Hand-over after visiting a university robotics team. They want one lunar excavation rover a year, each made to order for that season's contest. It is a remotely driven, wheeled machine with a loader at the front. It digs loose simulated lunar soil, carries it across a rocky arena and tips it into a trough. A middle-priced product: good drives are worth paying for, special tooling is not.

What it must do:
- Carry 10 kg of soil (about 1.6 kg per litre) and tip it over a trough edge 450 mm above the ground.
- Cut at least 25 mm deep, and stand 250 N against its digging edge.
- Drive at 0.45 m/s or more, and turn within its own length.
- Keep all four corners carrying with one wheel on a rock 170 mm high.
- Stay on its wheels on a 15 degree downhill slope with the full load raised.
- Work for 1.2 hours per charge at 350 W. Their chargers and spares are 24 V.

Limits:
- At most 1.0 m wide and 1.05 m high with aerials. At most 1.85 m long when travelling, with the digging tool about 100 mm clear of the ground.
- At most 55 kg empty, so that four students can lift it.

Surroundings: an indoor arena with fine, abrasive, dry dust and air up to 35 °C. The dust ruined bearings and electronics on their last machine.

Control: they drive over 2.4 GHz Wi-Fi from another room and see only what the cameras show, so they need a view ahead and a view of the digging. The judges want an emergency stop to ISO 13850 on the machine and a second one by radio at 915 MHz. Nothing may start again by itself when a stop is released, and the machine must hold its position without power.

The team services it with hand tools between runs. Processes and suppliers are up to us.

**Design reasoning**

**What the arena asks of the structure**

1. *Loads.* I design for 45 kg plus 10 kg of soil, 540 N in all. With the load raised, the front wheels carry about four fifths of it, some 220 N each. I use 300 N a wheel for rough ground, with 150 N sideways at the tread.

2. *Drive torque.* Pushing with 250 N takes 250 x 0.1525 / 4 = 9.5 N·m a wheel. Turning on the spot is harder: with a friction of 0.6, 0.6 x 540 x 0.425 / 0.776 gives 177 N a side, or 13.5 N·m a wheel.

**Keeping four wheels on the rocks**

3. *Two rockers and a differential bar.* On a rigid frame, one wheel on a 170 mm rock lifts another off the ground. Springs would let the nose sink under the digging force. So each side is a rigid rocker, and a bar across the tail gives the chassis the mean of their angles. A gear differential would take room inside the closed box. The bar is 8 mm plate with its links 240 mm from the centre. Rubber rollers stop it before the linkage reaches its toggle.

4. *Skid steering.* Steered wheels need four more motors and joints in the dust. The wheelbase is 850 and the track 776.

5. *Rocker structure.* Printed PA12 knuckles and drive housings take the compound angles, and 30 x 30 x 2 tubes of 6061 span between them. At the knuckle's socket the wheel's 300 N and 150 N bend a leg by about 110 and 89 N·m about its two axes: 199 N·m / 1.96 cm³ = 102 MPa at a corner, against a yield of 240. Each end is bonded 52 mm deep and cross-bolted through aluminium sleeves, so bolt preload never rests on nylon.

6. *Rocker pivot.* Two 6005 bearings sit 53 mm apart on a stainless stub shaft. Two loaded wheels give 600 x 0.154 + 300 x 0.41 = 215 N·m, or 4.1 kN a bearing. With its share of the weight the outer one sees 4.4 kN, against a static rating of about 6.5 kN.

**Wheels that survive dust**

7. *Drive.* A 24 V, 70 W brushless motor with a 100:1 planetary head gives 15 N·m, 24 at peak, at 33 rpm. A spring-applied brake holds it. The wheel does not hang on the gearhead: its own 15 mm axle runs in two 6002 bearings, 21 mm apart. The outer one sees about 2.2 kN at worst, against a static rating near 2.8. A lip seal runs on the hard-anodised hub.

8. *Wheel.* It is 305 across and 130 wide, with 32 slanted grousers, 6 mm high at the crown. Core and tread are separate PA12 prints, keyed by 20 splines and joined by a 1 mm bed of elastic glue that takes up print scatter.

**Digging low and tipping high**

9. *A clamshell, not a plain bucket.* At full lift the bucket's pivot stands about 600 mm above ground. A plain bucket there tips only about 40 degrees nose down, and its lip hangs near 400 mm, below the trough's edge. The clam opens 57 degrees and drops the soil with the bucket level.

10. *Loader axes.* All use self-locking screw actuators, which hold without power.

| Axis | Gives, at the shortest lever | Needs (estimate) |
|---|---|---|
| Lift | 2 x 750 N x 0.189 m = 283 N·m | 160 N·m to raise the load, 220 to dig |
| Tilt | 750 N x 0.068 m = 51 N·m | 33 N·m |
| Clam | 2 x 500 N x 0.031 m = 31 N·m | 20 N·m |

The soil alone asks 98 N x 0.85 m = 83 N·m of the lift. Arms are 30 x 30 x 3 tube on 10 mm pins in acetal bushes. Left open, these would grind themselves out in the dust, so felt rings fill the 2.5 mm beside the arms and rubber caps cover the pins' ends.

11. *Digging edge.* The lip is 8 mm stainless 304. Its ends reach through the shell into side braces, so prying hardly loads the 2 mm floor. The shut clam rests on the bucket's lower bar, so the backward push of digging goes there and not to the clam actuators.

**A closed box, and a stop that stays stopped**

12. *Chassis.* A welded frame, mostly of 20 x 20 x 2 tube, carries 1.5 mm sheet panels. The battery sits in the tail as a counterweight. A filtered fan cools the electronics.

13. *Energy.* 24 V x 20 Ah = 480 Wh, against 350 x 1.2 = 420 Wh.

14. *Stop loop.* A single contactor could weld shut and defeat both stops, so two switch the drive power in series. Stop button, radio receiver and both holding contacts lie in series with the coils. Only a reset button closes them again, and a weld in either blocks it through that contactor's mirror contact. Opening either cuts drive power, and the brakes fall in. A capacitor feeds the coils while the contacts change over at a reset. It delays a stop by about 0.15 s, or 80 mm at full speed.

15. *Leads.* Wheel cables leave by glands, loop into the knuckles and run on from plugs there along the legs. Loader leads pass slit grommets. Those to the bucket are tied under the arms, and cross both pivots in loops about their axes.

**Making one a year**

No piece needs a mould or die of its own.
- Frame, legs, arms, bucket bars: 6061 tube and bar, sawn and drilled. Frame, arms and bucket back are TIG welded. Thin walls need rivet nuts.
- Lugs, ears, cheeks, levers: 6061 plate, laser cut, so flat, with pin holes reamed.
- Panels and clam shell: 5052 sheet, laser cut; the shell is folded and needs corner reliefs.
- Axles, shafts, pins: turned 303. Hubs, carriers, sleeves: turned 6061. Clam forks: milled 6061. Clam sleeves: turned bronze.
- Housings, knuckles, wheels, boxes: printed PA12, with inserts or sleeves at the main screws. Knuckle covers: printed PETG.
- Window: milled polycarbonate. Two FR4 circuit boards.
- Bought: motors, actuators, bearings, seals, rod ends, battery, drivers, computer, radios, cameras.

**Assembly and service**

1. Weld the frame, set the rivet nuts, bolt in the pivot shafts.
2. Fit floor, loaded tray, end panels, towers, battery and side panels.
3. Bond each rocker in a jig that holds its axles parallel to the pivot; build in the drives and slide it onto its shaft.
4. Fit the bar and links; their threads level the chassis.
5. Bolt on the wheels, four screws each.
6. Fit arms, bucket, clam and actuators, then cameras, deck, mast and lid.

A motor comes out from inboard behind a three-screw cover, once the wheel, the hub, the four long screws behind it and the axle's set screw are undone. The pack charges in place.

**Check against the brief**

The changes asked for below are not yet in the model that follows. They must be made before the rover is released.

- 10 kg: to be tested. Up to the top of its back wall the bucket holds about 14,650 mm² x 446 mm = 6.5 litres, and 6.25 are needed. But on the ground it rolls back only about 19 degrees, so the soil must stand 39 degrees steep at the mouth.
- Tipping over 450 mm: met, about 495 mm under the lift actuators with the edge 200 mm ahead of the tyres. Closer in, they come down on it.
- 25 mm cut: met, about 35 with the floor level before the arms' ends touch undug ground.
- 250 N at the edge: met by the motors, 9.5 of 15 N·m, and by the lift, 250 N x 0.57 m + about 77 for its own weight = 220 of 283 N·m. Grip must reach 250 / 441 = 0.57 with an empty bucket; to be tested.
- Speed: met on firm ground with the load low, 0.53 m/s at the motors' rated torque. With the load raised it is capped at 0.1 m/s, for the slope's sake. In loose soil, more than 15% of wheel slip would miss 0.45; to be tested.
- Turning in its own length: to be tested. With the bucket raised, torque is capped at 14 N·m a wheel to keep the rear wheels down, barely over the 13.5 needed at 45 kg. At 50 kg a turn would need 14.7, and the load would have to be lowered first. On the spot the bucket sweeps a 2.2 m circle, against 1.64 m of length; whether that will do must be asked.
- 170 mm rock: met for standing on it: that takes 11.5 degrees between the rockers, and each can swing 15. It is higher than the axle, so climbing a steep face is to be tested.
- 15 degrees downhill, loaded: estimated to tip near 20; to be tested. That is at rest: brakes falling in on the way down could still throw it over. The centre of mass lies about 0.17 m behind the front axle and 0.47 m up, so on that slope it tips once it has risen 0.5 m x (1 - cos 5°) = 1.9 mm. A dead stop from 0.53 m/s has the energy to lift it 14 mm. With the load raised the drivers therefore cap the speed at 0.1 m/s, which is good for 0.5 mm. Stopping on that slope is to be tested too.
- 1.2 hours: met by a new pack's capacity, with 12% in hand. The team has yet to say whether its chargers suit lithium-ion and the 5 A port.
- Width 906 and height about 915: met. Travelling length about 1,640: met.
- 55 kg: estimated at 45, perhaps 50 once every fitting is counted; to be weighed.
- Stops, restart, holding without power: to be tested, also with each contactor in turn held shut. Circuit, brakes and screws provide them. For ISO 13850 the black lid also needs a yellow ring behind the red button.
- Cameras and both radio bands: fitted; range to be tested. The deck camera points 30 degrees to the right, so its stand must be turned to give the view ahead.
- Dust: missed. Wheel and rocker bearings are sealed, felt rings and caps close the arms' bushes, and rubber bands those of the bar; all to be tested. But the links' rod ends, the clam's sleeves and the actuators' pins are open and will wear. The rod ends need rubber boots that stay shut with a link tilted 23 degrees. The others need sealing rings, for which room in their forks has to be worked out. Two circuit boards are open as well: the bare camera board on the bucket needs a coat of lacquer, all but its lens and sockets, and the 15 mm hole in the lift encoder's cover needs a plug. The chassis panels have no gaskets yet and need them.
- 35 °C: to be tested. The actuator bridges sit in a closed box at the front, which the fan does not reach; its heat has to be worked out.
- Service with hand tools: met for motors, actuators, battery and boards, all on screws, nuts or clips. Pressed bearings and bonded legs need a workshop, so spares have to be agreed.
- Cost: not costed; quotes are needed before release.

design.py (build123d, millimetres) builds the pieces and their assembly, and ends with product, the parts list, where each made piece names the folder of its shop programs. Its other words: bodies: what moves as one, the first standing still; joins: how the copies of a body hold; joints: a tree, each at 0 in the pose drawn; stops: copies that meet at the end of a range; loops: pins that close a linkage; rolls: how it runs on the floor; cables: drawn only; order: each copy with the way it comes from, and how far; show: about six seconds of the product at work; along: threaded on before the wire is fixed; digs: goes into the ground; carries: the load of its use; yearly: how many are made in a year; spec: the ratings, loads, sizes and flows of such a product; drives: what moves each axis; tools: tool points with their payload. Part 1 of 4:

FILE: design.py
"""Lunar excavation rover: four driven wheels on two rockers, a differential bar at the tail, and a front loader with a clamshell bucket."""

import math
from collections import defaultdict
from contextlib import contextmanager

from build123d import *


# Chassis coordinates: x forward, y left, z up, zero in the middle of the rocker axis.

# ---- Stock and holes
PANEL, SHEET, PLATE, THICK_PLATE = 1.5, 2, 4, 6
CLEAR = {3: 3.4, 4: 4.5, 5: 5.5, 6: 6.6, 8: 9, 10: 11}
PILOT = 2.3  # for 2.9 thread-forming screws
PRINT_PLAY, LEAD_IN = 0.5, 0.8
GLUE_LINE = 0.2  # structural epoxy, on abraded and degreased faces
SHAFT_PRESS, SEAT_PRESS, SEAT_SLIP, HUB_PLAY = 0.01, 0.02, 0.02, 0.04  # the ring that turns against its load is tight (k5, N7), the other slides
BUSH_PRESS, BUSH_PLAY = 0.1, 0.2  # acetal, on the diameter
TAP_DRILL, BLIND_THREAD, RUN_OUT = 3.3, 11, 2.5  # blind M4 holes
BEARINGS = {6002: (15, 20.4, 32, 9), 6005: (25, 32, 47, 12)}  # ISO 15, sealed on both sides (2RS): bore, inner ring, outside, width
WIDTH_6002, WIDTH_6005 = BEARINGS[6002][3], BEARINGS[6005][3]
STANDOFF_HOLE, CLINCH_HOLE, RIVET_NUT = 4.2, 5.4, 6  # for M3 clinch standoffs, M4 clinch nuts and M4 rivet nuts
SPRING_PIN, BOLT_BORE = 4, 6.2  # for ISO 8752 pins, and M6 bolts in sleeves

# ---- Frame: welded 20 x 20 x 2 tube, solid bar under towers and buffers, beads dressed flush under the panels
RAIL, RAIL_WALL = 20, 2
TAIL_X, NOSE_X, SIDE_Y, BELLY_Z, TOP_Z = -484, 116, 190, -48, 162
MID_X, MID_Z = (TAIL_X + NOSE_X) / 2, (BELLY_Z + TOP_Z) / 2
RAIL_Y, LOW_Z, HIGH_Z = SIDE_Y - RAIL / 2, BELLY_Z + RAIL / 2, TOP_Z - RAIL / 2
CROSS_LENGTH, POST_LENGTH = 2 * (SIDE_Y - RAIL), TOP_Z - BELLY_Z - 2 * RAIL
END_RAIL_X = (TAIL_X + RAIL / 2, NOSE_X - RAIL / 2)
FLOOR_RAIL_X, MAST_X, MAST_RAIL = (-303, -45), -12, 40
SIDE_SCREW_X, ROOF_SCREW_X = [MID_X + x for x in (-265, -95, 95, 265)], [MID_X + x for x in (-250, -80, 80, 250)]
CROSS_SCREW_Y, END_SCREW_Y, POST_SCREWS = (-150, 150), (-60, 60), (-70, 70)
DECK_Z = TOP_Z + PANEL
SEAM_X = MAST_X - 15  # between lid and deck, over the mast rail
TAIL_POST = 30
GUSSET_WIDTH, PIVOT_TUBE_D, PIVOT_TUBE_BORE, PIVOT_BOLT_Y = 64, 40, 32, (138, 160)
SIDE_GLANDS = [(47, 112), (73, 112)]
EARTH_SCREW = (62, 73)  # in the right side; takes an antistatic strap while the lid is off
FAN_AT, VENT_AT, FAN, FAN_PITCH = (-110, 100), (110, 100), 60, 50
STOP_BUTTON_AT = (-295, -128)
DEVICE_HOLE = 22.4  # IEC 60947-5-1 D22
LAMP_AT = (-400, 110)
SWITCHES = {"Isolator": ((-290, 105), 42), "Reset button": ((-345, 105), 36),
            "Charge socket": ((-400, 105), 30)}  # place in the left side and depth behind it

# ---- Rockers: x along the rover, y outboard
AXLE_X, AXLE_Z = 425, -257
ROCKER_POSE, ROCKER_TRIM, ROCKER_SWING = 7.8, 1.3, 15
KNUCKLE = [(0, 64), (-116, 9), (-80, -79), (80, -79), (116, 9)]
KNUCKLE_SCREWS = [(0, 54), (-106, 5), (-74, -70), (74, -70), (106, 5)]
KNUCKLE_Y, KNUCKLE_DEPTH, KNUCKLE_WALL, KNUCKLE_COVER = 197, 85, 4.5, 3
PLUG_X, PLUG_Y, WIRE_Y = 78, 265, 244
WIRE_SEAL, WIRE_SEAL_Z, WIRE_D, WIRE_X = 18, (50, 60), 6, 4  # rubber insert round the two leads at the apex
LEG, LEG_WALL, LEG_LENGTH, LEG_ROOT, LEG_DROP, LEG_SPLAY = 30, 2, 395, (50, 223, -13), 26, 10.5
LEG_BOLTS, SOCKET, SOCKET_DEPTH, SOCKET_BORE = (14, 38), 40, 52, LEG + 2 * GLUE_LINE  # each end is bonded and bolted
LEG_HOLE, LEG_SLEEVE, LEG_SLEEVE_HEAD = 9, 8.9, (12, 1.5)  # a sleeve round each bolt keeps its preload off the nylon
STRAP_AT = {1: 305, -1: 250}
# Pivot on two 6005 bearings, z outboard from the knuckle's inner face
SHAFT_HOLLOW, SHAFT_THREAD, SLEEVE_BORE, SLEEVE_START, SLEEVE_NECK = 56, 24, 42, -3, 65
SHAFT_ROOT, PIVOT_BEARINGS, SLEEVE_D, SLEEVE_FLANGE, SLEEVE_LENGTH, SLEEVE_PCD = 126, (5, 58), 54, 80, 70, 68
PIVOT_SEAL, SPACER_BORE, SPACER_PLAY = (30, 47, 7), 25.2, 0.5  # ISO 6194: shaft, bore, width

# ---- Wheel drive: z outboard from the gearbox face
DRIVE_Y = 282
HOUSING, HOUSING_R, HOUSING_Z, HOUSING_WALL, HOUSING_RING = 86, 16, (-38, 32), 3.5, 4  # it is solid outboard of the ring's face
NECK = [(-44, -19), (8, 14), (54, -12), (56, -55), (22, -80)]  # from the leg's socket into the ring: along and above the leg's foot
HOUSING_SLEEVE, SLEEVE_HEAD = 8, (14, 3)  # round each screw of the carrier
COVER_END, COVER_SEAT, COVER_SCREW_R = -119, 6, 36.5
CARRIER_D, CARRIER_BORE, CARRIER_FLANGE, CARRIER_LENGTH, CAP_TOP = 62, 28, 92, 57, 66
MOTOR_PCD, HOUSING_PCD, MOTOR_PILOT, MOTOR_SHAFT, SET_SCREW_Z = 52, 80, 40, 14, 11
SOCKET_KEYWAY, CHIP_HOLE, CHIP_HOLE_Z = 9.3, 5.5, 17  # DIN 6885 keyway for the motor, and the hole that the broach runs out into
AXLE_D, AXLE_BEARINGS, AXLE_END, KEY, KEY_LENGTH, KEY_Z = 15, (25, 46), 85, 5, 20, 71
AXLE_SOCKET, AXLE_THREAD, AXLE_HOLE, KEY_DEPTH, HUB_KEYWAY = (4, 20), 14, 17, 3, 9.8
HUB_FLANGE, HUB_Z, HUB_PILOT, HUB_PCD, AXLE_WASHER = 66, (72, 82), 26, 50, 3
SEAL = (25, 35, 7)  # ISO 6194: shaft, bore, width
MOTOR_LEAD_Z, MOTOR_GROMMET = HOUSING_Z[0], 11  # the lead lies in the seam between housing and cover
KEY_HOLE, KEY_HOLE_ANGLE, KEY_HOLE_FACE = 7, 77, 42.5

# ---- Wheel
WHEEL_Z, WHEEL_WIDTH, WHEEL_FACE = 106, 130, 97
WHEEL_SLEEVE, WHEEL_SLEEVE_HEAD = 10, (12, 1.5)  # round each screw, which is tightened to 7 N m
CORE_R, RIM_WALL, RIB, STAR_TIP, STAR_ROOT, DISH_R, PETALS = 140.5, 3.5, 3, 84, 54, 50, 6
TREAD_KEYS, TREAD_KEY = 20, (3, 2)
TREAD_GAP, TREAD_SEAT = 1, 3  # bed of elastic polyurethane glue, which takes up 0.3% on both prints; the cone that the tread stops on
BAND_R, TIP_R, GROUSERS, GROUSER, GROUSER_SLANT = (145.5, 146.5), (147, 152.5), 32, (11, 5), 19  # radii at the edge and the crown

# ---- Differential
BAR_Z, BAR_THICK, BAR_HEIGHT, BAR_TIP, BAR_TAPER, BAR_PIN, BAR_END = 38, 8, 46, 28, 178, 240, 258
BAR_JOURNAL, JOURNAL_BORE, BAR_BORE, BUSH_COLLAR, BAR_GAP = 16, 10.5, 20, 2, 8
BAR_THRUST, BAR_PLAY, BAR_WASHER = 44, 0.1, 6  # two thrust faces, with this play at each, keep the bar square
BAR_SEAT, BAR_SEAT_DEPTH = 50, 0.5  # milled across both faces for the bushes' collars
BAR_X = TAIL_X - PANEL - BAR_GAP  # its front face
BALL_D, BALL_HALF, LINK_SPACER, ROD_END_LENGTH = 14, 9, 8, 30
LINK_FOOT, FORK_R, FORK_CHEEK = (505, 277, -190), 12, 12  # in a fork on the rear drive housing
FORK_GAP = 2 * (BALL_HALF + LINK_SPACER)
BUFFER_D, BUFFER_LENGTH = 20, 20

# ---- Loader
ARM_PIVOT, ARM_Y, ARM_POSE = (226, 129), 107, -32.8
ARM, ARM_WALL, ARM_OVER, CROSSBARS = 30, 3, 14, (208, 560)
ARM_LENGTH = 715  # to the bucket's pivot
TOWER, TOWER_WALL, TOWER_Z = 35, 2, (-145, 168)
CRUSH_HOLE = 13  # for a sleeve round each tower bolt
TOWER_X = NOSE_X + PANEL + TOWER / 2
LIFT_BASE, LIFT_EYE, LIFT_RANGE = (226, -120), (630, -47), (-21, 39)  # the eye is on the arm
TILT_BASE, TILT_RANGE = (CROSSBARS[0], 37), (-93, 15)  # the pin stands over the upper crossbar
PIN_D, BUSH_D, BUSH_FLANGE, EYE_D, PIN_LENGTH, EYE_SPACER, PIN_PLAY = 10, 14, 22, 8, 46, 4.5, 0.8
MAGNET, MAGNET_SEAT = 6, 2.5
ENCODER, ENCODER_DEPTH, ENCODER_PITCH = 60, 30, 46
ENCODER_NOTCH, ENCODER_NOTCH_Y = 8, 9  # in the cover's rear edge, to lift it by
LEAD_D = 4  # of the loader's leads
ENCODER_SEAT, ENCODER_SCREWS, ENCODER_LEAD = 9, [(-13, 0), (13, 0)], ENCODER_DEPTH - LEAD_D / 2
BOX, BOX_Z, BOX_WALL = (164, 130, 42), 32, 2
LOADER_BOARD, LOADER_Z, BOX_SCREWS, BOX_SEAT, BOX_LID_SCREWS = (134, 80), 22, (150, 60), 5, (150, 116)
ENTRY, ENTRY_X, ENTRY_PITCH = (40, 10), 40, 7  # two notches in the box's top, each for a slit grommet with five leads
BOX_INLET, INLET_HOLE, INLET_PCD, INLET_LEADS = (0, 78), 22, 11, (5, 4, 4, 4)  # passes a USB-A plug

# ---- Bucket: x along the floor, z up the back wall, zero on the clam's hinge
BUCKET_POSE, TILT_EYE = 13.5, (-33, -10)
BUCKET_PIVOT = (-61, -150)  # its axis passes well behind the back plates
BUCKET_Y, FLOOR_Z, WALL_X, CLAM_X = 225, -209, 5, 10.5
LEVER_PLAY = 1
BACK_Y = BUCKET_Y + PLATE + LEVER_PLAY
BACK_BARS = (-68, -197)
WINDOW_THICK, WINDOW_HOLE, WINDOW_Y, WINDOW_SCREW_Y, BLADE_TOP, BLADE_SIDE = 3, 5, 224, (-214, -65, 65, 214), -132, 20
WINDOW_STEP, WINDOW_STEP_Z = 2, (-182, -174)  # it is wider above the levers' heels
FOAM, FOAM_FOOT, FOAM_SIDE = 4, 7, 5  # soft EPDM sponge round the blade; the shut clam squeezes it to 2.5
SLOPE_TOP, SLOPE_FOOT, FLANGE, FLANGE_SHORT = (24, 6), (146, -191), (38, 16), 22
SHELL_TOP = [(CLAM_X + 6, 14), (CLAM_X, 14)]
UPSTAND, UPSTAND_Y, UPSTAND_HOLE = 24, 208, 8.5  # the floor's rear edge is folded up, with holes for the blade's screw heads
LIP_X, LIP_Y, LIP_THICK, LIP_SCREW_X, LIP_SCREW_Y, LIP_BEVEL, LIP_LAND = (118, 163), 219, 8, 132, (-189, -63, 63, 189), 30, 1.5
TENON_X, TENON_PLAY, NOTCH_PLAY, SKID = (128, 146), 0.2, 0.5, 4  # each end of the lip reaches through the shell into a brace
CLAM_BOLTS = [(29, -43), (29, -156), (104, -153)]
BRACE_X = 48
CLAM_EYE, CLAM_BASE, CLAM_ACTUATOR_Y, CLAM_OPEN = (-50, 9), (-50, -197), 203, 57
CLAM_BORE, CLAM_FIT, CLAM_FLOAT = 10, 0.04, 0.5  # reamed for sleeve and base stud; what comes off sleeve and studs; their end play
CLAM_FORK, FORK_THROAT, FORK_CORNER = 20, 14, 4.5  # inside each lever, from hinge to eye
FORK_SCREW, FORK_SEAT, FORK_COUNTERBORE = 13, 16, 8  # M4 that holds it on the lever
STUD_FLATS, STUD_HEAD = 12, 4
CAMERA_SCREWS = [(8, -22), (8, -43)]
WEBCAM_AT, WEBCAM_PITCH = (32, 28), 50
HOLDER_Y, HOLDER_THICK, HOLDER_BOARD, HOLDER_TILT = 144, 20, (2, -4), 14
HOLDER_WEB, HOLDER_FOOT, CAMERA_BOARD_SCREWS = 9, 8, [(-10, 17), (10, -17)]
CAMERA_PLUG, CAMERA_PLUG_AT, CAMERA_PLUG_TILT = (26, 9, 9), (-17, -34), -30
CLIP, CLIP_Y = (8, 12, 14), (-48, 70)  # for the cameras' leads, behind the top bar

# ---- Bought linear actuators: x from the base eye, z toward the motor
LONG = dict(eye=EYE_D, lug=25, rod=20, gear=(15, 45), width=40, offset=41, motor=38, motor_end=150, tube=(30, 36), collar=16, cap=(358, 376),
            shut=440, stroke=250)
TILT = LONG | dict(gear=(33, 63), motor_end=170, cap=(366, 384), shut=400, stroke=230)  # at full stroke 68 of its rod are still in the tube
SHORT = dict(eye=EYE_D, lug=14, rod=14, gear=(15, 42), width=32, offset=35, motor=31, motor_end=143, tube=(22, 26), collar=8, cap=(144, 148),
             shut=160, stroke=50)
MOTOR_CAP, SEAM = 8, (0.6, 0.5)  # a seam's width and depth

# ---- Mast and deck
MAST_Z, MAST_HEAD, MAST_FOOT, MAST_SCREW_Y, MAST_HOLE = (DECK_Z + 4, 311), (281, 346), 48, 26, 13
ANTENNA_X, ANTENNA_Z, ANTENNA_LEAN = 50, 329, 44
COAX_WAY, COAX_KNEE = 7, 16.5  # the way turns toward the mast well below the 12 mm insert
CAMERA_AT, CAMERA_YAW, CAMERA_STAND = (92, -114), -30, 30
RECEIVER_AT = (94, 153)
DECK_PITCH, DECK_HOLE, DECK_SPIGOT, LEAD_X, CAMERA_SCREW_X = 26, 16.5, 5, -9, 6  # under camera stand and receiver
USB_WAY = 13  # passes the 12.35 x 6.5 body of a USB-C plug
MAST_FLANGE, MAST_WALL, HEAD_SCREW_Z = 10, 4.5, (5, 16)

# ---- Battery and electronics
BATTERY, BATTERY_X, BATTERY_WALL, BATTERY_SCREWS = (126, 260, 90), -383, 3, (100, 278)
BATTERY_PLUGS = [(40, -100), (40, 100), (-40, 70)]  # plus, minus, charge port
PAD, PAD_Y, PAD_GAP = (25, 25, 3), 112, 2  # foam under the clamp, squeezed by a third
TRAY_Z = BELLY_Z + RAIL
VOLTS, POWER_AT, POWER_BOARD, STANDOFF, PCB, BOARD_HOLE = 24, (-254, 0), (80, 150), 8, 1.6, 3.2
POWER_SCREWS, LOADER_SCREWS = [(x, y) for x in (-35, 35) for y in (-70, 0, 70)], [(x, y) for x in (-62, 0, 62) for y in (-35, 35)]
POWER_INLET, POWER_RETURN, POWER_LAMP = (-4.6, 64), (-29, -22), (-29, -54)  # terminals on the boards
POWER_OUTLETS = [(19, y) for y in (-48, -24, 0, 24, 48)]
LOADER_INLET, LOADER_USB, LOADER_SENSOR = (44, 29), (0, 17), (-30, 33)
LOADER_OUTLETS = [(x, -26) for x in (-48, -24, 0, 24, 48)]
UNITS = {  # size, places on the tray
    "Wheel driver": ((70, 50, 22), [(-95, -136), (-175, -136), (-95, 136), (-175, 136)]),
    "Computer": ((90, 110, 38), [(-100, -52)]),
    "Router": ((80, 100, 28), [(-100, 58)]),
    "Converter": ((44, 74, 24), [(-176, -55)]),
    "Inertial sensor": ((30, 40, 14), [(-176, 35)]),
    "Logic fuse": ((44, 22, 22), [(-176, 0)]),
    "Main fuse": ((76, 28, 24), [(-254, -120)]),
    "Lid plug": ((44, 22, 20), [(-254, -91)]),
    "Contactor": ((64, 48, 52), [(-254, 118), (-177, 83)]),  # in series, the second one next to the isolator
}

ROCK_YAW = -39
ROCK = [(0, [(-215, 20), (-115, -15), (20, -40), (45, 10), (40, 120), (-40, 180), (-170, 170), (-220, 100)]),
        (0.15, [(-240, 25), (-120, -35), (25, -50), (50, 5), (50, 130), (-40, 195), (-185, 185), (-245, 100)]),
        (0.62, [(-215, 25), (-115, -30), (30, -50), (65, 0), (65, 115), (-40, 175), (-165, 165), (-220, 90)]),
        (0.87, [(-170, 20), (-95, -15), (20, -40), (60, -5), (55, 70), (-25, 100), (-130, 90), (-175, 55)]),
        (1, [(-110, 5), (-60, -10), (10, -30), (45, -10), (40, 25), (0, 40), (-80, 40), (-115, 25)])]


# ======== Helpers ========

X, Y, Z = Vector(1, 0, 0), Vector(0, 1, 0), Vector(0, 0, 1)
SIDES = (-1, 1)


def polar(r, angle):
    return r * math.cos(math.radians(angle)), r * math.sin(math.radians(angle))


def circle_of(pcd, count=4, start=45):
    return [polar(pcd / 2, start + 360 * k / count) for k in range(count)]


def shifted(points, by):
    return [(by[0] + x, by[1] + y) for x, y in points]


def corners_of(a, b, centre=(0, 0)):
    return shifted([(i * a / 2, j * b / 2) for i in SIDES for j in SIDES], centre)


def outline(corners):
    """A face through corners (x, y) or (x, y, radius)."""
    face = Face(Wire.make_polygon([c[:2] for c in corners]))
    for x, y, radius in (c for c in corners if len(c) == 3):
        face = face.fillet_2d(radius, [face.vertices().sort_by_distance((x, y, 0))[0]])
    return face if face.normal_at().Z > 0 else -face


def holes(d, places):
    """Round holes in the sketch that is open."""
    with Locations(*places):
        Circle(d / 2, mode=Mode.SUBTRACT)


def rod(d, start, way, length):
    return Solid.make_cylinder(d / 2, length, Plane(start, z_dir=way))


def drill(d, starts, way, depth):
    """Holes in the part that is open."""
    add([rod(d, start, way, depth) for start in starts], mode=Mode.SUBTRACT)


def lead_in(d, mouth):
    """Chamfers a bore of the part that is open; the mouth's z points into it."""
    add(mouth * Solid.make_cone(d / 2 + LEAD_IN, d / 2, LEAD_IN), mode=Mode.SUBTRACT)


def square_lead_in(side, mouth):
    rims = [Pos(0, 0, LEAD_IN - grow) * Wire.make_polygon(circle_of((side + 2 * grow) * math.sqrt(2))) for grow in (LEAD_IN, 0)]
    add(mouth * Solid.make_loft(rims), mode=Mode.SUBTRACT)


def block(xs, ys, zs):
    return Solid.make_box(xs[1] - xs[0], ys[1] - ys[0], zs[1] - zs[0], Plane((xs[0], ys[0], zs[0])))


def section(corners):
    """Half section (radius, z) of a turned piece; a third number is a chamfer at that corner."""
    points = []
    for k, c in enumerate(corners):
        here = Vector(c[:2])
        points += [here + (Vector(n[:2]) - here).normalized() * c[2] for n in (corners[k - 1],
                corners[(k + 1) % len(corners)])] if len(c) == 3 else [here]
    return Plane.XZ * Face(Wire.make_polygon(points))


def ring(bore, d, length, edge=0):
    with BuildPart() as part:
        revolve(section([c + ((edge,) if edge else ()) for c in [(bore / 2, 0), (d / 2, 0), (d / 2, length), (bore / 2, length)]]), Axis.Z)
    return part.part


def tube(side, wall, length, start=None):
    """Square tube along x, centred unless it has a start."""
    with BuildPart() as part:
        with BuildSketch(Plane.YZ.offset(-length / 2 if start is None else start)):
            Rectangle(side, side)
            Rectangle(side - 2 * wall, side - 2 * wall, mode=Mode.SUBTRACT)
        extrude(amount=length)
    return part.part


def nut_holes(xs, face):
    """For rivet nuts, in one wall of a 20 mm tube."""
    drill(RIVET_NUT, [X * x + face * RAIL / 2 for x in xs], -face, RAIL_WALL)


def tap_blind(xs, face):
    """M4 threads in one face of a 20 mm bar."""
    floor = BLIND_THREAD + RUN_OUT
    hole = section([(0, 0), (2, 0), (2, BLIND_THREAD), (TAP_DRILL / 2, BLIND_THREAD), (TAP_DRILL / 2, floor), (0, floor + 0.3 * TAP_DRILL)])
    add([aim(X * x + face * RAIL / 2, -face) * Solid.revolve(hole, 360, Axis.Z) for x in xs], mode=Mode.SUBTRACT)


def cross_drill(d, xs, way, side):
    drill(d, [X * x - way * side / 2 for x in xs], way, side)


def aim(at, way, x_dir=None):
    """A place whose z points along way."""
    return Location(Plane(at, x_dir=x_dir, z_dir=way))


def swung(at, angle):
    """A frame at (x, z), turned nose up by angle."""
    return Pos(at[0], 0, at[1]) * Rot(0, -angle, 0)


def upright(y, thickness=PLATE):
    """Stands a flat piece in the x-z plane, its middle at y."""
    return Pos(0, y + thickness / 2, 0) * Rot(90, 0, 0)


def spot(frame, point=(0, 0, 0)):
    return (frame * Pos(Vector(point))).position


def heading(frame, way):
    return spot(frame, way) - frame.position


def root(f, low, high):
    for _ in range(40):
        middle = (low + high) / 2
        low, high = (middle, high) if f(middle) * f(low) > 0 else (low, middle)
    return low


# ======== Linkages ========

LINK_X = BAR_X - BAR_THICK - LINK_SPACER - BALL_HALF


def link_span(side, bar, rocker):
    """From ball to ball, with the bar's left end and the rocker's nose raised by these angles."""
    top = spot(Pos(LINK_X, 0, BAR_Z) * Rot(bar, 0, 0), (0, side * BAR_PIN, 0))
    return (spot(swung((0, 0), rocker), (-LINK_FOOT[0], side * LINK_FOOT[1], LINK_FOOT[2])) - top).length


LINK_LENGTH = link_span(1, 0, ROCKER_TRIM)


def bar_angle(right_rocker):
    return root(lambda a: link_span(-1, a, right_rocker) - LINK_LENGTH, -50, 50)


def rocker_angle(side, bar):
    return root(lambda a: link_span(side, bar, a) - LINK_LENGTH, -25, 25)


BAR_POSE, BAR_SWING = bar_angle(ROCKER_POSE), bar_angle(ROCKER_TRIM + ROCKER_SWING)
BUFFER_Y = ((HIGH_Z - BAR_Z) * math.cos(math.radians(BAR_SWING)) - (BAR_HEIGHT + BUFFER_D) / 2) / math.sin(math.radians(BAR_SWING))


def leg_frame(end):
    """In the rocker: x down the leg from its upper end, z up."""
    (run, out), (flat, fall) = polar(1, LEG_SPLAY), polar(1, LEG_DROP)
    return aim((end * LEG_ROOT[0], *LEG_ROOT[1:]), (end * fall, 0, flat), (end * flat * run, out, -fall * run))


def axle_frame(end):
    """In the rocker: z outboard along the axle, y down."""
    return Pos(end * AXLE_X, DRIVE_Y, AXLE_Z) * Rot(-90, 0, 0)


def plug_frame(end):
    """On one of the knuckle's two roof faces, in the rocker."""
    (_, apex), (run, eave) = KNUCKLE[0], KNUCKLE[-1]
    return aim((end * PLUG_X, PLUG_Y, apex - (apex - eave) * PLUG_X / run), (end * (apex - eave), 0, run), Y)


PIVOT_FRAME = Pos(0, KNUCKLE_Y, 0) * Rot(-90, 0, 0)
FOOT_BOLTS = [LEG_LENGTH - x for x in LEG_BOLTS]


# ======== Frame and panels ========

def make_long_rail():
    with BuildPart() as part:
        add(tube(RAIL, RAIL_WALL, NOSE_X - TAIL_X))
        nut_holes([x - MID_X for x in SIDE_SCREW_X], Y)
        nut_holes([x - MID_X for x in ROOF_SCREW_X], Z)
    return part.part


def make_corner_post():
    with BuildPart() as part:
        add(tube(RAIL, RAIL_WALL, POST_LENGTH))
        nut_holes(POST_SCREWS, Y)
    return part.part


def make_end_rail():
    with BuildPart() as part:
        add(tube(RAIL, RAIL_WALL, CROSS_LENGTH))
        nut_holes(CROSS_SCREW_Y, Y)
        nut_holes(END_SCREW_Y, Z)
    return part.part


def solid_rail(bolt_y):
    with BuildPart() as part:
        Box(CROSS_LENGTH, RAIL, RAIL)
        tap_blind(CROSS_SCREW_Y, Y)
        tap_blind(END_SCREW_Y, Z)
        cross_drill(8, (-bolt_y, bolt_y), Y, RAIL)
    return part.part


def make_front_rail():
    return solid_rail(ARM_Y)


def make_buffer_rail():
    return solid_rail(BUFFER_Y)


def make_floor_rail():
    with BuildPart() as part:
        add(tube(RAIL, RAIL_WALL, CROSS_LENGTH))
        nut_holes(CROSS_SCREW_Y, Z)
        nut_holes(END_SCREW_Y, -Z)
    return part.part


def make_mast_rail():
    with BuildPart() as part:
        with BuildSketch(Plane.YZ):
            Rectangle(MAST_RAIL, RAIL)
            Rectangle(MAST_RAIL - 2 * RAIL_WALL, RAIL - 2 * RAIL_WALL, mode=Mode.SUBTRACT)
        extrude(amount=CROSS_LENGTH / 2, both=True)
        nut_holes([*CROSS_SCREW_Y, -MAST_SCREW_Y, MAST_SCREW_Y], Z)
        cross_drill(MAST_HOLE, [0], Z, RAIL)
    return part.part


def make_tail_post():
    with BuildPart() as part:
        Box(POST_LENGTH, TAIL_POST, RAIL)
        cross_drill(10, [BAR_Z - MID_Z], Z, RAIL)
    return part.part


def make_pivot_gusset():
    with BuildPart() as part:
        with BuildSketch():
            with Locations((0, MID_Z)):
                Rectangle(GUSSET_WIDTH, POST_LENGTH)
            holes(PIVOT_TUBE_D + 0.2, [(0, 0)])
            with Locations((0, MID_Z + 25)):
                SlotOverall(84, 32, rotation=90, mode=Mode.SUBTRACT)
        extrude(amount=PLATE)
    return part.part


def make_pivot_tube():
    with BuildPart() as part:
        with BuildSketch(Plane.YZ):
            Circle(PIVOT_TUBE_D / 2)
            holes(PIVOT_TUBE_BORE, [(0, 0)])
        extrude(amount=SIDE_Y, both=True)
        cross_drill(CLEAR[6], [s * y for s in SIDES for y in PIVOT_BOLT_Y], Y, PIVOT_TUBE_D)
    return part.part


SIDE_SCREWS = [(x, z) for x in SIDE_SCREW_X for z in (LOW_Z, HIGH_Z)]
CORNER_SCREWS = [(x, MID_Z + z) for x in END_RAIL_X for z in POST_SCREWS]
END_SCREWS = [(y, z) for y in CROSS_SCREW_Y for z in (LOW_Z, HIGH_Z)]
FLOOR_SCREWS = [(x, s * RAIL_Y) for x in ROOF_SCREW_X for s in SIDES] + [(x, y) for x in END_RAIL_X + FLOOR_RAIL_X for y in END_SCREW_Y]
ROOF_SCREWS = [(x, s * RAIL_Y) for x in ROOF_SCREW_X for s in SIDES] + [(x, y) for x in END_RAIL_X for y in END_SCREW_Y] + [(MAST_X,
        y) for y in CROSS_SCREW_Y]
LID_SCREWS, DECK_SCREWS = [p for p in ROOF_SCREWS if p[0] < SEAM_X], [p for p in ROOF_SCREWS if p[0] > SEAM_X]
TRAY_SCREWS = [(x, y) for x in FLOOR_RAIL_X for y in CROSS_SCREW_Y]
TOWER_BOLTS = [(s * ARM_Y, z) for s in SIDES for z in (LOW_Z, HIGH_Z)]
CAMERA_FRAME, RECEIVER_FRAME = Pos(*CAMERA_AT, DECK_Z) * Rot(0, 0, CAMERA_YAW), Pos(*RECEIVER_AT, DECK_Z)
DECK_UNIT_SCREWS = [(x + LEAD_X, y + s * DECK_PITCH / 2) for x, y in (CAMERA_AT, RECEIVER_AT) for s in SIDES]


def sheet_between(xs, ys):
    return outline([(xs[0], ys[0], 2), (xs[1], ys[0], 2), (xs[1], ys[1], 2), (xs[0], ys[1], 2)])


def side_sheet(d, fittings):
    with BuildPart() as part:
        with BuildSketch():
            add(sheet_between((TAIL_X - PANEL, NOSE_X + PANEL), (BELLY_Z, TOP_Z)))
            holes(CLEAR[4], SIDE_SCREWS + CORNER_SCREWS)
            holes(PIVOT_TUBE_BORE + 2, [(0, 0)])
            holes(12.4, SIDE_GLANDS)
            holes(d, fittings)
        extrude(amount=PANEL)
    return part.part


def make_side_panel():
    return side_sheet(CLINCH_HOLE, [EARTH_SCREW])


def make_switch_panel():
    return side_sheet(DEVICE_HOLE, [at for at, depth in SWITCHES.values()])


def make_front_panel():
    with BuildPart() as part:
        with BuildSketch():
            add(sheet_between((-SIDE_Y, SIDE_Y), (BELLY_Z, TOP_Z)))
            holes(CLEAR[4], END_SCREWS)
            holes(CLEAR[8], TOWER_BOLTS)
            holes(CLINCH_HOLE, corners_of(*BOX_SCREWS, (0, BOX_Z)))
            holes(STANDOFF_HOLE, shifted(LOADER_SCREWS, (0, LOADER_Z)))
            holes(INLET_HOLE, [BOX_INLET])
        extrude(amount=PANEL)
    return part.part


def make_rear_panel():
    with BuildPart() as part:
        with BuildSketch():
            add(sheet_between((-SIDE_Y, SIDE_Y), (BELLY_Z, TOP_Z)))
            holes(CLEAR[4], END_SCREWS)
            holes(CLEAR[10], [(0, BAR_Z)])
            holes(CLEAR[8], [(s * BUFFER_Y, HIGH_Z) for s in SIDES])
            for centre in (FAN_AT, VENT_AT):  # filtered air in and out
                holes(CLEAR[4], corners_of(FAN_PITCH, FAN_PITCH, centre))
                with Locations(centre), GridLocations(0, 8, 1, 6):
                    SlotOverall(38, 5, mode=Mode.SUBTRACT)
        extrude(amount=PANEL)
    return part.part


def make_floor_panel():
    with BuildPart() as part:
        with BuildSketch():
            add(sheet_between((TAIL_X - PANEL, NOSE_X + PANEL), (-SIDE_Y - PANEL, SIDE_Y + PANEL)))
            holes(CLEAR[4], FLOOR_SCREWS + corners_of(*BATTERY_SCREWS, (BATTERY_X, 0)))
        extrude(amount=PANEL)
    return part.part


def make_lid():
    with BuildPart() as part:
        with BuildSketch():
            add(sheet_between((TAIL_X - PANEL, SEAM_X - 0.5), (-SIDE_Y - PANEL, SIDE_Y + PANEL)))
            holes(CLEAR[4], LID_SCREWS)
            holes(DEVICE_HOLE, [STOP_BUTTON_AT, LAMP_AT])
        extrude(amount=PANEL)
    return part.part


def make_deck():
    with BuildPart() as part:
        with BuildSketch():
            add(sheet_between((SEAM_X, NOSE_X + PANEL), (-SIDE_Y - PANEL, SIDE_Y + PANEL)))
            holes(CLEAR[4], DECK_SCREWS + [(MAST_X, s * MAST_SCREW_Y) for s in SIDES])
            holes(MAST_HOLE, [(MAST_X, 0)])
            holes(CLEAR[3], DECK_UNIT_SCREWS)
            holes(DECK_HOLE, [(x + LEAD_X, y) for x, y in (CAMERA_AT, RECEIVER_AT)])
        extrude(amount=PANEL)
    return part.part


def unit_screws(size, centre=(0, 0)):
    return [(centre[0] + s * (size[0] / 2 - 7), centre[1] + s * (size[1] / 2 - 7)) for s in SIDES]


UNIT_SCREWS = [p for size, places in UNITS.values() for place in places for p in unit_screws(size, place)]


def make_tray():
    with BuildPart() as part:
        with BuildSketch():
            add(sheet_between((FLOOR_RAIL_X[0] - RAIL / 2, FLOOR_RAIL_X[1] + RAIL / 2), (-164, 164)))
            holes(CLEAR[4], TRAY_SCREWS)
            holes(CLEAR[3], UNIT_SCREWS)
            holes(STANDOFF_HOLE, shifted(POWER_SCREWS, POWER_AT))
        extrude(amount=SHEET)
    return part.part


BATTERY_TOP = BATTERY_WALL + BATTERY[2]
CLAMP_Z = BATTERY_TOP + PAD_GAP


def make_battery_box():
    inside = [v + 1 for v in BATTERY[:2]]
    with BuildPart() as part:
        with BuildSketch():
            RectangleRounded(inside[0] + 2 * BATTERY_WALL, inside[1] + 2 * BATTERY_WALL, 5)
        extrude(amount=40)
        add([rod(13, p, Z, 20) for p in corners_of(*BATTERY_SCREWS)])
        add([block((-15, 15), sorted((s * inside[1] / 2, s * (BATTERY_SCREWS[1] / 2 + 7))), (0, CLAMP_Z)) for s in SIDES])
        with BuildSketch(Plane.XY.offset(BATTERY_WALL)):
            Rectangle(*inside)
        extrude(amount=CLAMP_Z, mode=Mode.SUBTRACT)
        with BuildSketch(), GridLocations(0, 80, 1, 3):
            RectangleRounded(90, 56, 8)
        extrude(amount=BATTERY_WALL, mode=Mode.SUBTRACT)
        drill(5, corners_of(*BATTERY_SCREWS), Z, 9)
        drill(5, [(0, s * BATTERY_SCREWS[1] / 2, CLAMP_Z) for s in SIDES], -Z, 9)
    return part.part


def make_battery_clamp():
    with BuildPart() as part:
        with BuildSketch():
            RectangleRounded(30, BATTERY_SCREWS[1] + 14, 4)
            holes(CLEAR[4], [(0, s * BATTERY_SCREWS[1] / 2) for s in SIDES])
        extrude(amount=SHEET)
    return part.part


def board(size, screws):
    with BuildPart() as part:
        with BuildSketch():
            Rectangle(*size)
            holes(BOARD_HOLE, screws)
        extrude(amount=PCB)
    return part.part


def make_power_board():
    return board(POWER_BOARD, POWER_SCREWS)


def make_loader_board():
    return board(LOADER_BOARD, LOADER_SCREWS)


def box_inside():
    """The room in the loader's box, between its eight screw columns."""
    with BuildSketch() as sketch:
        RectangleRounded(BOX[0] - 2 * BOX_WALL, BOX[1] - 2 * BOX_WALL, 4)
        with Locations(*corners_of(BOX_SCREWS[0] + 4, BOX_SCREWS[1])):
            SlotOverall(16, 12, mode=Mode.SUBTRACT)
        with Locations(*corners_of(BOX_LID_SCREWS[0] + 4, BOX_LID_SCREWS[1] + 4)):
            RectangleRounded(16, 16, 5, mode=Mode.SUBTRACT)
    return sketch.sketch


def entry_frame(side):
    """In the middle of a notch, on the box's top: z up, y toward the front panel."""
    return aim((side * ENTRY_X, BOX[1] / 2, BOX[2] - ENTRY[1] / 2), Y, X)


def make_loader_box():
    """A frame that stands on the front panel; the leads are laid into its notches with their plugs on."""
    width, height, depth = BOX
    with BuildPart() as part:
        with BuildSketch():
            RectangleRounded(width, height, 6)
            add(box_inside(), mode=Mode.SUBTRACT)
        extrude(amount=depth)
        drill(CLEAR[4], corners_of(*BOX_SCREWS), Z, depth)
        drill(8, [(*p, BOX_SEAT) for p in corners_of(*BOX_SCREWS)], Z, depth)
        drill(5, [(*p, depth) for p in corners_of(*BOX_LID_SCREWS)], -Z, 9)
        with BuildSketch(*[Plane(entry_frame(s)) for s in SIDES]):
            Rectangle(*ENTRY)
        extrude(amount=-BOX_WALL, mode=Mode.SUBTRACT)
    return part.part


def make_loader_lid():
    # Its lip keeps it flat, and dips into the box all round but at the grommets, which the lid squeezes onto their leads
    with BuildPart() as part:
        with BuildSketch():
            RectangleRounded(*BOX[:2], 6)
            holes(CLEAR[4], corners_of(*BOX_LID_SCREWS))
        extrude(amount=BOX_WALL)
        chamfer(part.faces().sort_by(Axis.Z)[-1].outer_wire().edges(), 1)
        with BuildSketch():
            add(offset(box_inside(), -PRINT_PLAY, mode=Mode.PRIVATE))
            add(offset(box_inside(), -PRINT_PLAY - BOX_WALL, mode=Mode.PRIVATE), mode=Mode.SUBTRACT)
            with Locations(*[(s * ENTRY_X, BOX[1] / 2) for s in SIDES]):
                Rectangle(ENTRY[0] + 4 + PRINT_PLAY, 12, mode=Mode.SUBTRACT)
        extrude(amount=-8)
    return part.part


# ======== Mast and deck ========

def make_mast():
    with BuildPart() as part:
        add(tube(RAIL, RAIL_WALL, MAST_Z[1] - MAST_Z[0], 0))
        drill(PILOT, [(MAST_HEAD[0] - MAST_Z[0] + z, RAIL / 2, 0) for z in HEAD_SCREW_Z], -Y, RAIL_WALL)
    return part.part


def make_mast_foot():
    with BuildPart() as part:
        with BuildSketch():
            RectangleRounded(RAIL + 2 * MAST_WALL, 2 * MAST_SCREW_Y + 16, 5)
        extrude(amount=MAST_FLANGE)
        with BuildSketch():
            RectangleRounded(RAIL + 2 * MAST_WALL, RAIL + 2 * MAST_WALL, 3)
        extrude(amount=MAST_FOOT)
        add(block(*[(-(RAIL + PRINT_PLAY) / 2, (RAIL + PRINT_PLAY) / 2)] * 2, (MAST_Z[0] - DECK_Z, MAST_FOOT)), mode=Mode.SUBTRACT)
        square_lead_in(RAIL + PRINT_PLAY, aim((0, 0, MAST_FOOT), -Z, X))
        add(rod(MAST_HOLE - PRINT_PLAY, (0, 0, 0), -Z, PANEL + RAIL + 2))  # lines the way of the leads
        drill(MAST_HOLE - 3, [(0, 0, 5)], -Z, PANEL + RAIL + 7)
        drill(CLEAR[4], [(0, s * MAST_SCREW_Y, 0) for s in SIDES], Z, MAST_FLANGE)
    return part.part


def antenna_frame(end):
    return Pos(end * ANTENNA_X, 0, ANTENNA_Z - MAST_HEAD[0]) * Rot(0, end * ANTENNA_LEAN, 0)


def make_mast_head():
    height, seat = MAST_HEAD[1] - MAST_HEAD[0], MAST_Z[1] - MAST_HEAD[0]
    wing = [spot(antenna_frame(1), (s * 11, 0, 0)) for s in (1, -1)]
    half = [(RAIL / 2 + MAST_WALL, 0), (RAIL / 2 + MAST_WALL, 22), (wing[0].X - 8, wing[0].Z - 9), *[(p.X, p.Z) for p in wing],
            (28, height)]
    with BuildPart() as part:
        with BuildSketch(Plane.XZ):
            add(outline(half + [(-x, z) for x, z in half[::-1]]))
        extrude(amount=RAIL / 2 + MAST_WALL, both=True)
        add(block(*[(-(RAIL + PRINT_PLAY) / 2, (RAIL + PRINT_PLAY) / 2)] * 2, (0, seat)), mode=Mode.SUBTRACT)
        square_lead_in(RAIL + PRINT_PLAY, Pos(0, 0, 0))
        drill(CLEAR[3], [(0, -RAIL / 2, z) for z in HEAD_SCREW_Z], -Y, MAST_WALL)
        add(block((-7, 7), (-7, 7), (seat, seat + 12)), mode=Mode.SUBTRACT)
        drill(COAX_WAY, [(0, 0, height)], -Z, height - seat)
        for end in SIDES:
            knee = spot(antenna_frame(end), (0, 0, -COAX_KNEE))
            with Locations(knee):
                Sphere(COAX_WAY / 2 + 0.5, mode=Mode.SUBTRACT)
            drill(COAX_WAY, [knee], heading(antenna_frame(end), Z), COAX_KNEE)
            drill(COAX_WAY, [knee], X * -end, abs(knee.X))
    return part.part


def make_camera_stand():
    with BuildPart() as part:
        with BuildSketch():
            with Locations((-3, 0)):
                RectangleRounded(34, 38, 5)
        extrude(amount=CAMERA_STAND - 8)
        with BuildSketch(Plane.XY.offset(CAMERA_STAND - 8)):
            RectangleRounded(34, 46, 4, rotation=CAMERA_YAW)
        extrude(amount=8)
        drill(PILOT, [(LEAD_X, s * DECK_PITCH / 2, 0) for s in SIDES], Z, 11)
        add(rod(DECK_HOLE - PRINT_PLAY, (LEAD_X, 0, 0), -Z, DECK_SPIGOT))  # lines the deck's hole
        drill(USB_WAY, [(LEAD_X, 0, CAMERA_STAND)], -Z, CAMERA_STAND + DECK_SPIGOT)
        drill(CLEAR[4], [(CAMERA_SCREW_X, 0, CAMERA_STAND)], -Z, 6)
        drill(9, [(CAMERA_SCREW_X, 0, 0)], Z, CAMERA_STAND - 6)
    return part.part


# ======== Rockers ========

def make_pivot_shaft():
    start, step, shoulder, end = SHAFT_ROOT - KNUCKLE_Y, SIDE_Y + PANEL - KNUCKLE_Y, PIVOT_BEARINGS[0], SLEEVE_LENGTH - 0.5
    plug, land, seat = PIVOT_TUBE_BORE / 2 - 0.15, PIVOT_SEAL[0] / 2, (BEARINGS[6005][0] - SEAT_SLIP) / 2
    with BuildPart() as part:
        revolve(section([(10, start), (plug, start, 1), (plug, step, 0.3), (land, step), (land, shoulder, LEAD_IN), (seat, shoulder),
                         (seat, end, 1), (5, end), (5, end - SHAFT_THREAD), (4.25, end - SHAFT_THREAD),
                         (4.25, start + SHAFT_HOLLOW + 3.45), (10, start + SHAFT_HOLLOW)]), Axis.Z)
        drill(CLEAR[6], [(-plug, 0, y - KNUCKLE_Y) for y in PIVOT_BOLT_Y], X, 2 * plug)
    return part.part


SPACER_Z = (PIVOT_BEARINGS[0] + WIDTH_6005, PIVOT_BEARINGS[1])


def make_pivot_sleeve():
    """Each bearing goes in from its own end, up to its own shoulder."""
    seat, (low, high), top = (BEARINGS[6005][2] - SEAT_PRESS) / 2, SPACER_Z, SLEEVE_LENGTH + 0.1
    with BuildPart() as part:
        revolve(section([(seat, SLEEVE_START, 0.5), (SLEEVE_D / 2, SLEEVE_START, 1), (SLEEVE_D / 2, SLEEVE_NECK),
                         (SLEEVE_FLANGE / 2, SLEEVE_NECK, 0.5), (SLEEVE_FLANGE / 2, top, 0.5), (seat, top, 0.5), (seat, high),
                         (SLEEVE_BORE / 2, high), (SLEEVE_BORE / 2, low), (seat, low)]), Axis.Z)
        drill(CLEAR[5], [(*p, SLEEVE_NECK) for p in circle_of(SLEEVE_PCD)], Z, 6)
    return part.part


def make_pivot_spacer():
    """Its collar keeps it in the middle of the sleeve until the shaft is in."""
    bore, nose, collar, length = SPACER_BORE / 2, 15.5, (SLEEVE_BORE - SPACER_PLAY) / 2, SPACER_Z[1] - SPACER_Z[0]
    with BuildPart() as part:
        revolve(section([(bore, 0, 0.5), (nose, 0, 0.3), (nose, 8), (collar, 8, LEAD_IN), (collar, length - 8, LEAD_IN), (nose, length - 8),
                         (nose, length, 0.3), (bore, length, 0.5)]), Axis.Z)
    return part.part


def make_pivot_retainer():
    with BuildPart() as part:
        with BuildSketch():
            Circle(SLEEVE_FLANGE / 2 + 1)
            holes(SLEEVE_BORE, [(0, 0)])
            holes(CLEAR[5], circle_of(SLEEVE_PCD))
        extrude(amount=PLATE)
    return part.part


def leg_socket(place, start, end, bolts, out):
    """Cuts the room for a leg, its two sleeved bolts and their captive nuts; out is the side of the heads."""
    half = SOCKET_BORE / 2
    cuts = [block((start, end), (-half, half), (-half, half))]
    for x in bolts:
        cuts += [rod(LEG_HOLE + PRINT_PLAY, (x, -SOCKET / 2, 0), Y, SOCKET), rod(LEG_SLEEVE_HEAD[0] + 1, (x, out * SOCKET / 2, 0), Y * out, 20)]
        cuts += [Solid.extrude(aim((x, -out * SOCKET / 2, 0), Y * -out, X) * outline(circle_of(12.1, 6, 0)), Y * -out * 25)]
    add([place * cut for cut in cuts], mode=Mode.SUBTRACT)


def make_knuckle():
    # z outboard, y down
    shape, own = outline([(x, -z, 3) for x, z in KNUCKLE]), PIVOT_FRAME.inverse()
    screws, boss, entry = [(x, -z) for x, z in KNUCKLE_SCREWS], SLEEVE_NECK, Vector(0, -WIRE_SEAL_Z[0], WIRE_Y - KNUCKLE_Y)
    skin = Solid.extrude(shape, Z * KNUCKLE_DEPTH)
    with BuildPart() as part:
        add(skin)
        with BuildSketch(Plane.XY.offset(5)):
            add(outline([(x, -z) for x, z in KNUCKLE]))
            offset(amount=-KNUCKLE_WALL)
            holes(13, screws)
        extrude(amount=KNUCKLE_DEPTH, mode=Mode.SUBTRACT)
        with BuildSketch():
            Circle(SLEEVE_D / 2 + 5)
            with Locations(*circle_of(SLEEVE_PCD)):
                Circle(6.5)
            with Locations((0, 53)):
                Rectangle(4, 48)
        extrude(amount=boss)
        add(rod(WIRE_SEAL + 7, entry + Y * 2, -Y, 20) & skin)
        for end in SIDES:
            add(own * leg_frame(end) * block((-24, 80), sorted((-end * 50, end * SOCKET / 2)), (-SOCKET / 2, SOCKET / 2)) & skin)
        for end in SIDES:
            leg_socket(own * leg_frame(end), 0, 90, LEG_BOLTS, end)
            add(own * plug_frame(end) * rod(16.4, (0, 0, 1), -Z, KNUCKLE_WALL + 2), mode=Mode.SUBTRACT)
        drill(SLEEVE_D + 2 * GLUE_LINE, [(0, 0, 0)], Z, boss)
        lead_in(SLEEVE_D + 2 * GLUE_LINE, aim((0, 0, boss), -Z))
        drill(6, [(*p, boss) for p in circle_of(SLEEVE_PCD)], -Z, 13)
        drill(PILOT, [(*p, KNUCKLE_DEPTH) for p in screws], -Z, 10)
        drill(WIRE_SEAL, [entry], -Y, 20)
        drill(WIRE_SEAL - 2, [entry], Y, 6)
    return part.part


def make_knuckle_cover():
    with BuildPart() as part:
        with BuildSketch():
            add(outline([(x, -z, 3) for x, z in KNUCKLE]))
            holes(CLEAR[3], [(x, -z) for x, z in KNUCKLE_SCREWS])
        extrude(amount=KNUCKLE_COVER)
    return part.part


def make_leg():
    with BuildPart() as part:
        add(tube(LEG, LEG_WALL, LEG_LENGTH, 0))
        cross_drill(LEG_HOLE, [*LEG_BOLTS, *FOOT_BOLTS], Y, LEG)
    return part.part


def make_leg_plug():
    # Bonded into the end of a leg, it backs the thin walls where the socket bears on them
    side = LEG - 2 * LEG_WALL - 2 * GLUE_LINE
    with BuildPart() as part:
        with BuildSketch(Plane.YZ):
            RectangleRounded(side, side, 3)
        extrude(amount=sum(LEG_BOLTS))
        chamfer(part.edges().group_by(Axis.X)[-1], LEAD_IN)
        cross_drill(LEG_HOLE + PRINT_PLAY, LEG_BOLTS, Y, side)
    return part.part


def make_leg_sleeve():
    """Goes through socket, leg and plug while their epoxy is wet; the bolt's head bears on its flange and the nut on its end."""
    return flanged_bush(BOLT_BORE, LEG_SLEEVE, SOCKET, *LEG_SLEEVE_HEAD)


# ======== Wheel drives ========

COVER_SCREWS = [polar(COVER_SCREW_R, 90 * k) for k in range(3)]
KEY_HOLE_FRAME = aim((*polar(KEY_HOLE_FACE, KEY_HOLE_ANGLE), SET_SCREW_Z), polar(1, KEY_HOLE_ANGLE))


def housing_inside():
    """The room round the gear motor, between the three columns of the cover's screws."""
    with BuildSketch() as sketch:
        RectangleRounded(HOUSING - 2 * HOUSING_WALL, HOUSING - 2 * HOUSING_WALL, HOUSING_R - HOUSING_WALL)
        with PolarLocations(COVER_SCREW_R + 3, len(COVER_SCREWS), angular_range=270):
            SlotOverall(17, 11, mode=Mode.SUBTRACT)
    return sketch.sketch

def make_drive_housing(end, rear):
    """For the rocker's end at +x or -x; the rear ones have a fork for the link. The carrier goes in from outboard, the motor from inboard."""
    leg, (low, high) = axle_frame(end).inverse() * leg_frame(end), HOUSING_Z
    mouth = LEG_LENGTH - SOCKET_DEPTH
    with BuildPart() as part:
        with BuildSketch(Plane(leg * upright(0, SOCKET))):
            add(outline(shifted(NECK, (LEG_LENGTH, 0))))
        extrude(amount=SOCKET)
        split(bisect_by=Plane.XY.offset(high), keep=Keep.BOTTOM)
        with BuildSketch(Plane.XY.offset(low)):
            RectangleRounded(HOUSING, HOUSING, HOUSING_R)
        extrude(amount=high - low)
        add(leg * block((mouth, LEG_LENGTH + 8), (-SOCKET / 2, SOCKET / 2), (-SOCKET / 2, SOCKET / 2)))
        if rear:
            x, y, z = end * (LINK_FOOT[0] - AXLE_X), AXLE_Z - LINK_FOOT[2], LINK_FOOT[1] - DRIVE_Y
            with BuildSketch(Plane.XY.offset(z)):
                with BuildLine():
                    CenterArc((x, y), FORK_R, 0, 360)
                    Polyline((end * 14, -40), (end * 40, -5))
                make_hull()
            extrude(amount=FORK_GAP / 2 + FORK_CHEEK, both=True)
            drill(4 * FORK_R, [(x, y, z - FORK_GAP / 2)], Z, FORK_GAP)
            drill(CLEAR[6], [(x, y, low)], Z, high - low)
        leg_socket(leg, mouth - 1, LEG_LENGTH, FOOT_BOLTS, end)
        square_lead_in(SOCKET_BORE, leg * aim((mouth, 0, 0), X, Y))
        extrude(Pos(0, 0, low) * housing_inside(), amount=HOUSING_RING - low, dir=Z, mode=Mode.SUBTRACT)
        drill(CARRIER_D + PRINT_PLAY, [(0, 0, HOUSING_RING)], Z, high)
        lead_in(CARRIER_D + PRINT_PLAY, aim((0, 0, high), -Z))
        drill(HOUSING_SLEEVE + 0.3, [(*p, HOUSING_RING) for p in circle_of(HOUSING_PCD)], Z, high)
        drill(5, [(*p, low) for p in COVER_SCREWS], Z, 9)
        drill(MOTOR_GROMMET, [(0, -HOUSING / 2, MOTOR_LEAD_Z)], Y, 5)
        add([KEY_HOLE_FRAME * rod(KEY_HOLE, (0, 0, 0), -Z, 15), KEY_HOLE_FRAME * rod(KEY_HOLE + 4, (0, 0, 0), Z, 5)], mode=Mode.SUBTRACT)
    return part.part


def make_housing_front_left():
    return make_drive_housing(1, False)


def make_housing_front_right():
    return make_drive_housing(-1, False)


def make_housing_rear_left():
    return make_drive_housing(-1, True)


def make_housing_rear_right():
    return make_drive_housing(1, True)


def make_motor_cover():
    length = HOUSING_Z[0] - COVER_END
    with BuildPart() as part:
        with BuildSketch():
            RectangleRounded(HOUSING - 1, HOUSING - 1, HOUSING_R - 0.5)
        extrude(amount=length)
        fillet(part.edges().group_by(Axis.Z)[0], 4)
        extrude(Pos(0, 0, 3) * housing_inside(), amount=length, dir=Z, mode=Mode.SUBTRACT)
        drill(CLEAR[4], COVER_SCREWS, Z, length)
        drill(8, COVER_SCREWS, Z, length - COVER_SEAT)
        drill(MOTOR_GROMMET, [(0, -HOUSING / 2, length)], Y, 5)
    return part.part


def make_housing_sleeve():
    """Takes the screw's preload to the carrier, metal on metal, and dowels the housing; its head holds the ring."""
    return flanged_bush(CLEAR[5], HOUSING_SLEEVE, HOUSING_Z[1] - HOUSING_RING, *SLEEVE_HEAD)


def make_bearing_carrier():
    r, flange, seat, bore = CARRIER_D / 2, HOUSING_Z[1], AXLE_BEARINGS[0], (BEARINGS[6002][2] + SEAT_SLIP) / 2
    with BuildPart() as part:
        revolve(section([(MOTOR_PILOT / 2 + 0.03, 0, 0.5), (r, 0, 1), (r, flange), (CARRIER_FLANGE / 2, flange, 0.5),
                         (CARRIER_FLANGE / 2, flange + 8, 0.5), (r, flange + 8), (r, CARRIER_LENGTH, 0.5),
                         (bore, CARRIER_LENGTH, 0.5), (bore, seat), (CARRIER_BORE / 2, seat), (CARRIER_BORE / 2, 3.5),
                         (MOTOR_PILOT / 2 + 0.03, 3.5)]), Axis.Z)
        drill(CLEAR[5], circle_of(MOTOR_PCD), Z, CARRIER_LENGTH)
        drill(5, [(*p, flange) for p in circle_of(HOUSING_PCD)], Z, 8)
        drill(KEY_HOLE, [(0, 0, SET_SCREW_Z)], Vector(polar(1, KEY_HOLE_ANGLE)), r)  # for the set screw's key
    return part.part


def make_seal_cap():
    _, _, outside, width = BEARINGS[6002]
    top, spigot, pilot = CAP_TOP - CARRIER_LENGTH, AXLE_BEARINGS[1] + width + 0.1 - CARRIER_LENGTH, outside / 2 - 0.04
    with BuildPart() as part:
        revolve(section([(13.5, spigot), (pilot, spigot, 0.3), (pilot, 0), (CARRIER_D / 2, 0, 0.5), (CARRIER_D / 2, top, 0.5),
                         (SEAL[1] / 2, top, 0.5), (SEAL[1] / 2, top - SEAL[2]), (13.5, top - SEAL[2])]), Axis.Z)
        drill(CLEAR[5], circle_of(MOTOR_PCD), Z, top)
    return part.part


def make_wheel_axle():
    r, shoulder, bore = (AXLE_D + SHAFT_PRESS) / 2, AXLE_BEARINGS[0], MOTOR_SHAFT / 2 + 0.015
    nose, end = AXLE_BEARINGS[1] + WIDTH_6002, (AXLE_D - HUB_PLAY) / 2
    with BuildPart() as part:
        revolve(section([(bore, AXLE_SOCKET[0], 0.5), (13, AXLE_SOCKET[0], 0.5), (13, shoulder - 2, 0.5), (9.5, shoulder - 2),
                         (9.5, shoulder), (r, shoulder), (r, nose - 1), (end, nose), (end, AXLE_END, 0.8), (3, AXLE_END),
                         (3, AXLE_END - AXLE_THREAD),
                         (2.5, AXLE_END - AXLE_THREAD), (2.5, AXLE_END - AXLE_HOLE), (0, AXLE_END - AXLE_HOLE - 1.5), (0, AXLE_SOCKET[1]),
                         (bore, AXLE_SOCKET[1])]), Axis.Z)
        with BuildSketch(Plane.YZ.offset(AXLE_D / 2 - KEY_DEPTH)):  # DIN 6885 keyway
            with Locations((0, KEY_Z)):
                SlotOverall(KEY_LENGTH, KEY, rotation=90)
        extrude(amount=KEY, mode=Mode.SUBTRACT)
        drill(6, [(0, 13, SET_SCREW_Z)], -Y, 13)
        drill(CHIP_HOLE, [(13, 0, CHIP_HOLE_Z)], -X, 13)
        add(block((0, SOCKET_KEYWAY), (-KEY / 2, KEY / 2), (AXLE_SOCKET[0], CHIP_HOLE_Z)), mode=Mode.SUBTRACT)
    return part.part


def make_axle_spacer():
    return ring(AXLE_D + 0.2, 19.5, AXLE_BEARINGS[1] - AXLE_BEARINGS[0] - WIDTH_6002, 0.3)


def make_axle_washer():
    return ring(CLEAR[6], 22, AXLE_WASHER, 0.3)


def make_wheel_hub():
    nose, (low, high), bore = AXLE_BEARINGS[1] + WIDTH_6002, HUB_Z, AXLE_D / 2
    with BuildPart() as part:
        revolve(section([(bore, nose, 0.3), (9.5, nose), (9.5, nose + 2), (SEAL[0] / 2, nose + 2, 1), (SEAL[0] / 2, low),
                         (HUB_FLANGE / 2, low, 0.5), (HUB_FLANGE / 2, high, 0.5), (HUB_PILOT / 2, high),
                         (HUB_PILOT / 2, AXLE_END + 1, 0.5), (bore, AXLE_END + 1, 0.3)]), Axis.Z)
        add(block((0, HUB_KEYWAY), (-KEY / 2, KEY / 2), (nose, AXLE_END + 1)), mode=Mode.SUBTRACT)
        drill(6, [(*p, low) for p in circle_of(HUB_PCD, 4, 0)], Z, high - low)
    return part.part


# ======== Wheels: z outboard from the middle of the tread ========

def tread_seat(high, inside):
    """Half section of the 45 degree cone at the wheel's inboard edge, which centres the tread."""
    edge = -WHEEL_WIDTH / 2
    foot = edge + TREAD_SEAT + 1
    return section([(inside, edge), (CORE_R + high, edge), (CORE_R + high, foot - high), (CORE_R, foot), (inside, foot)])
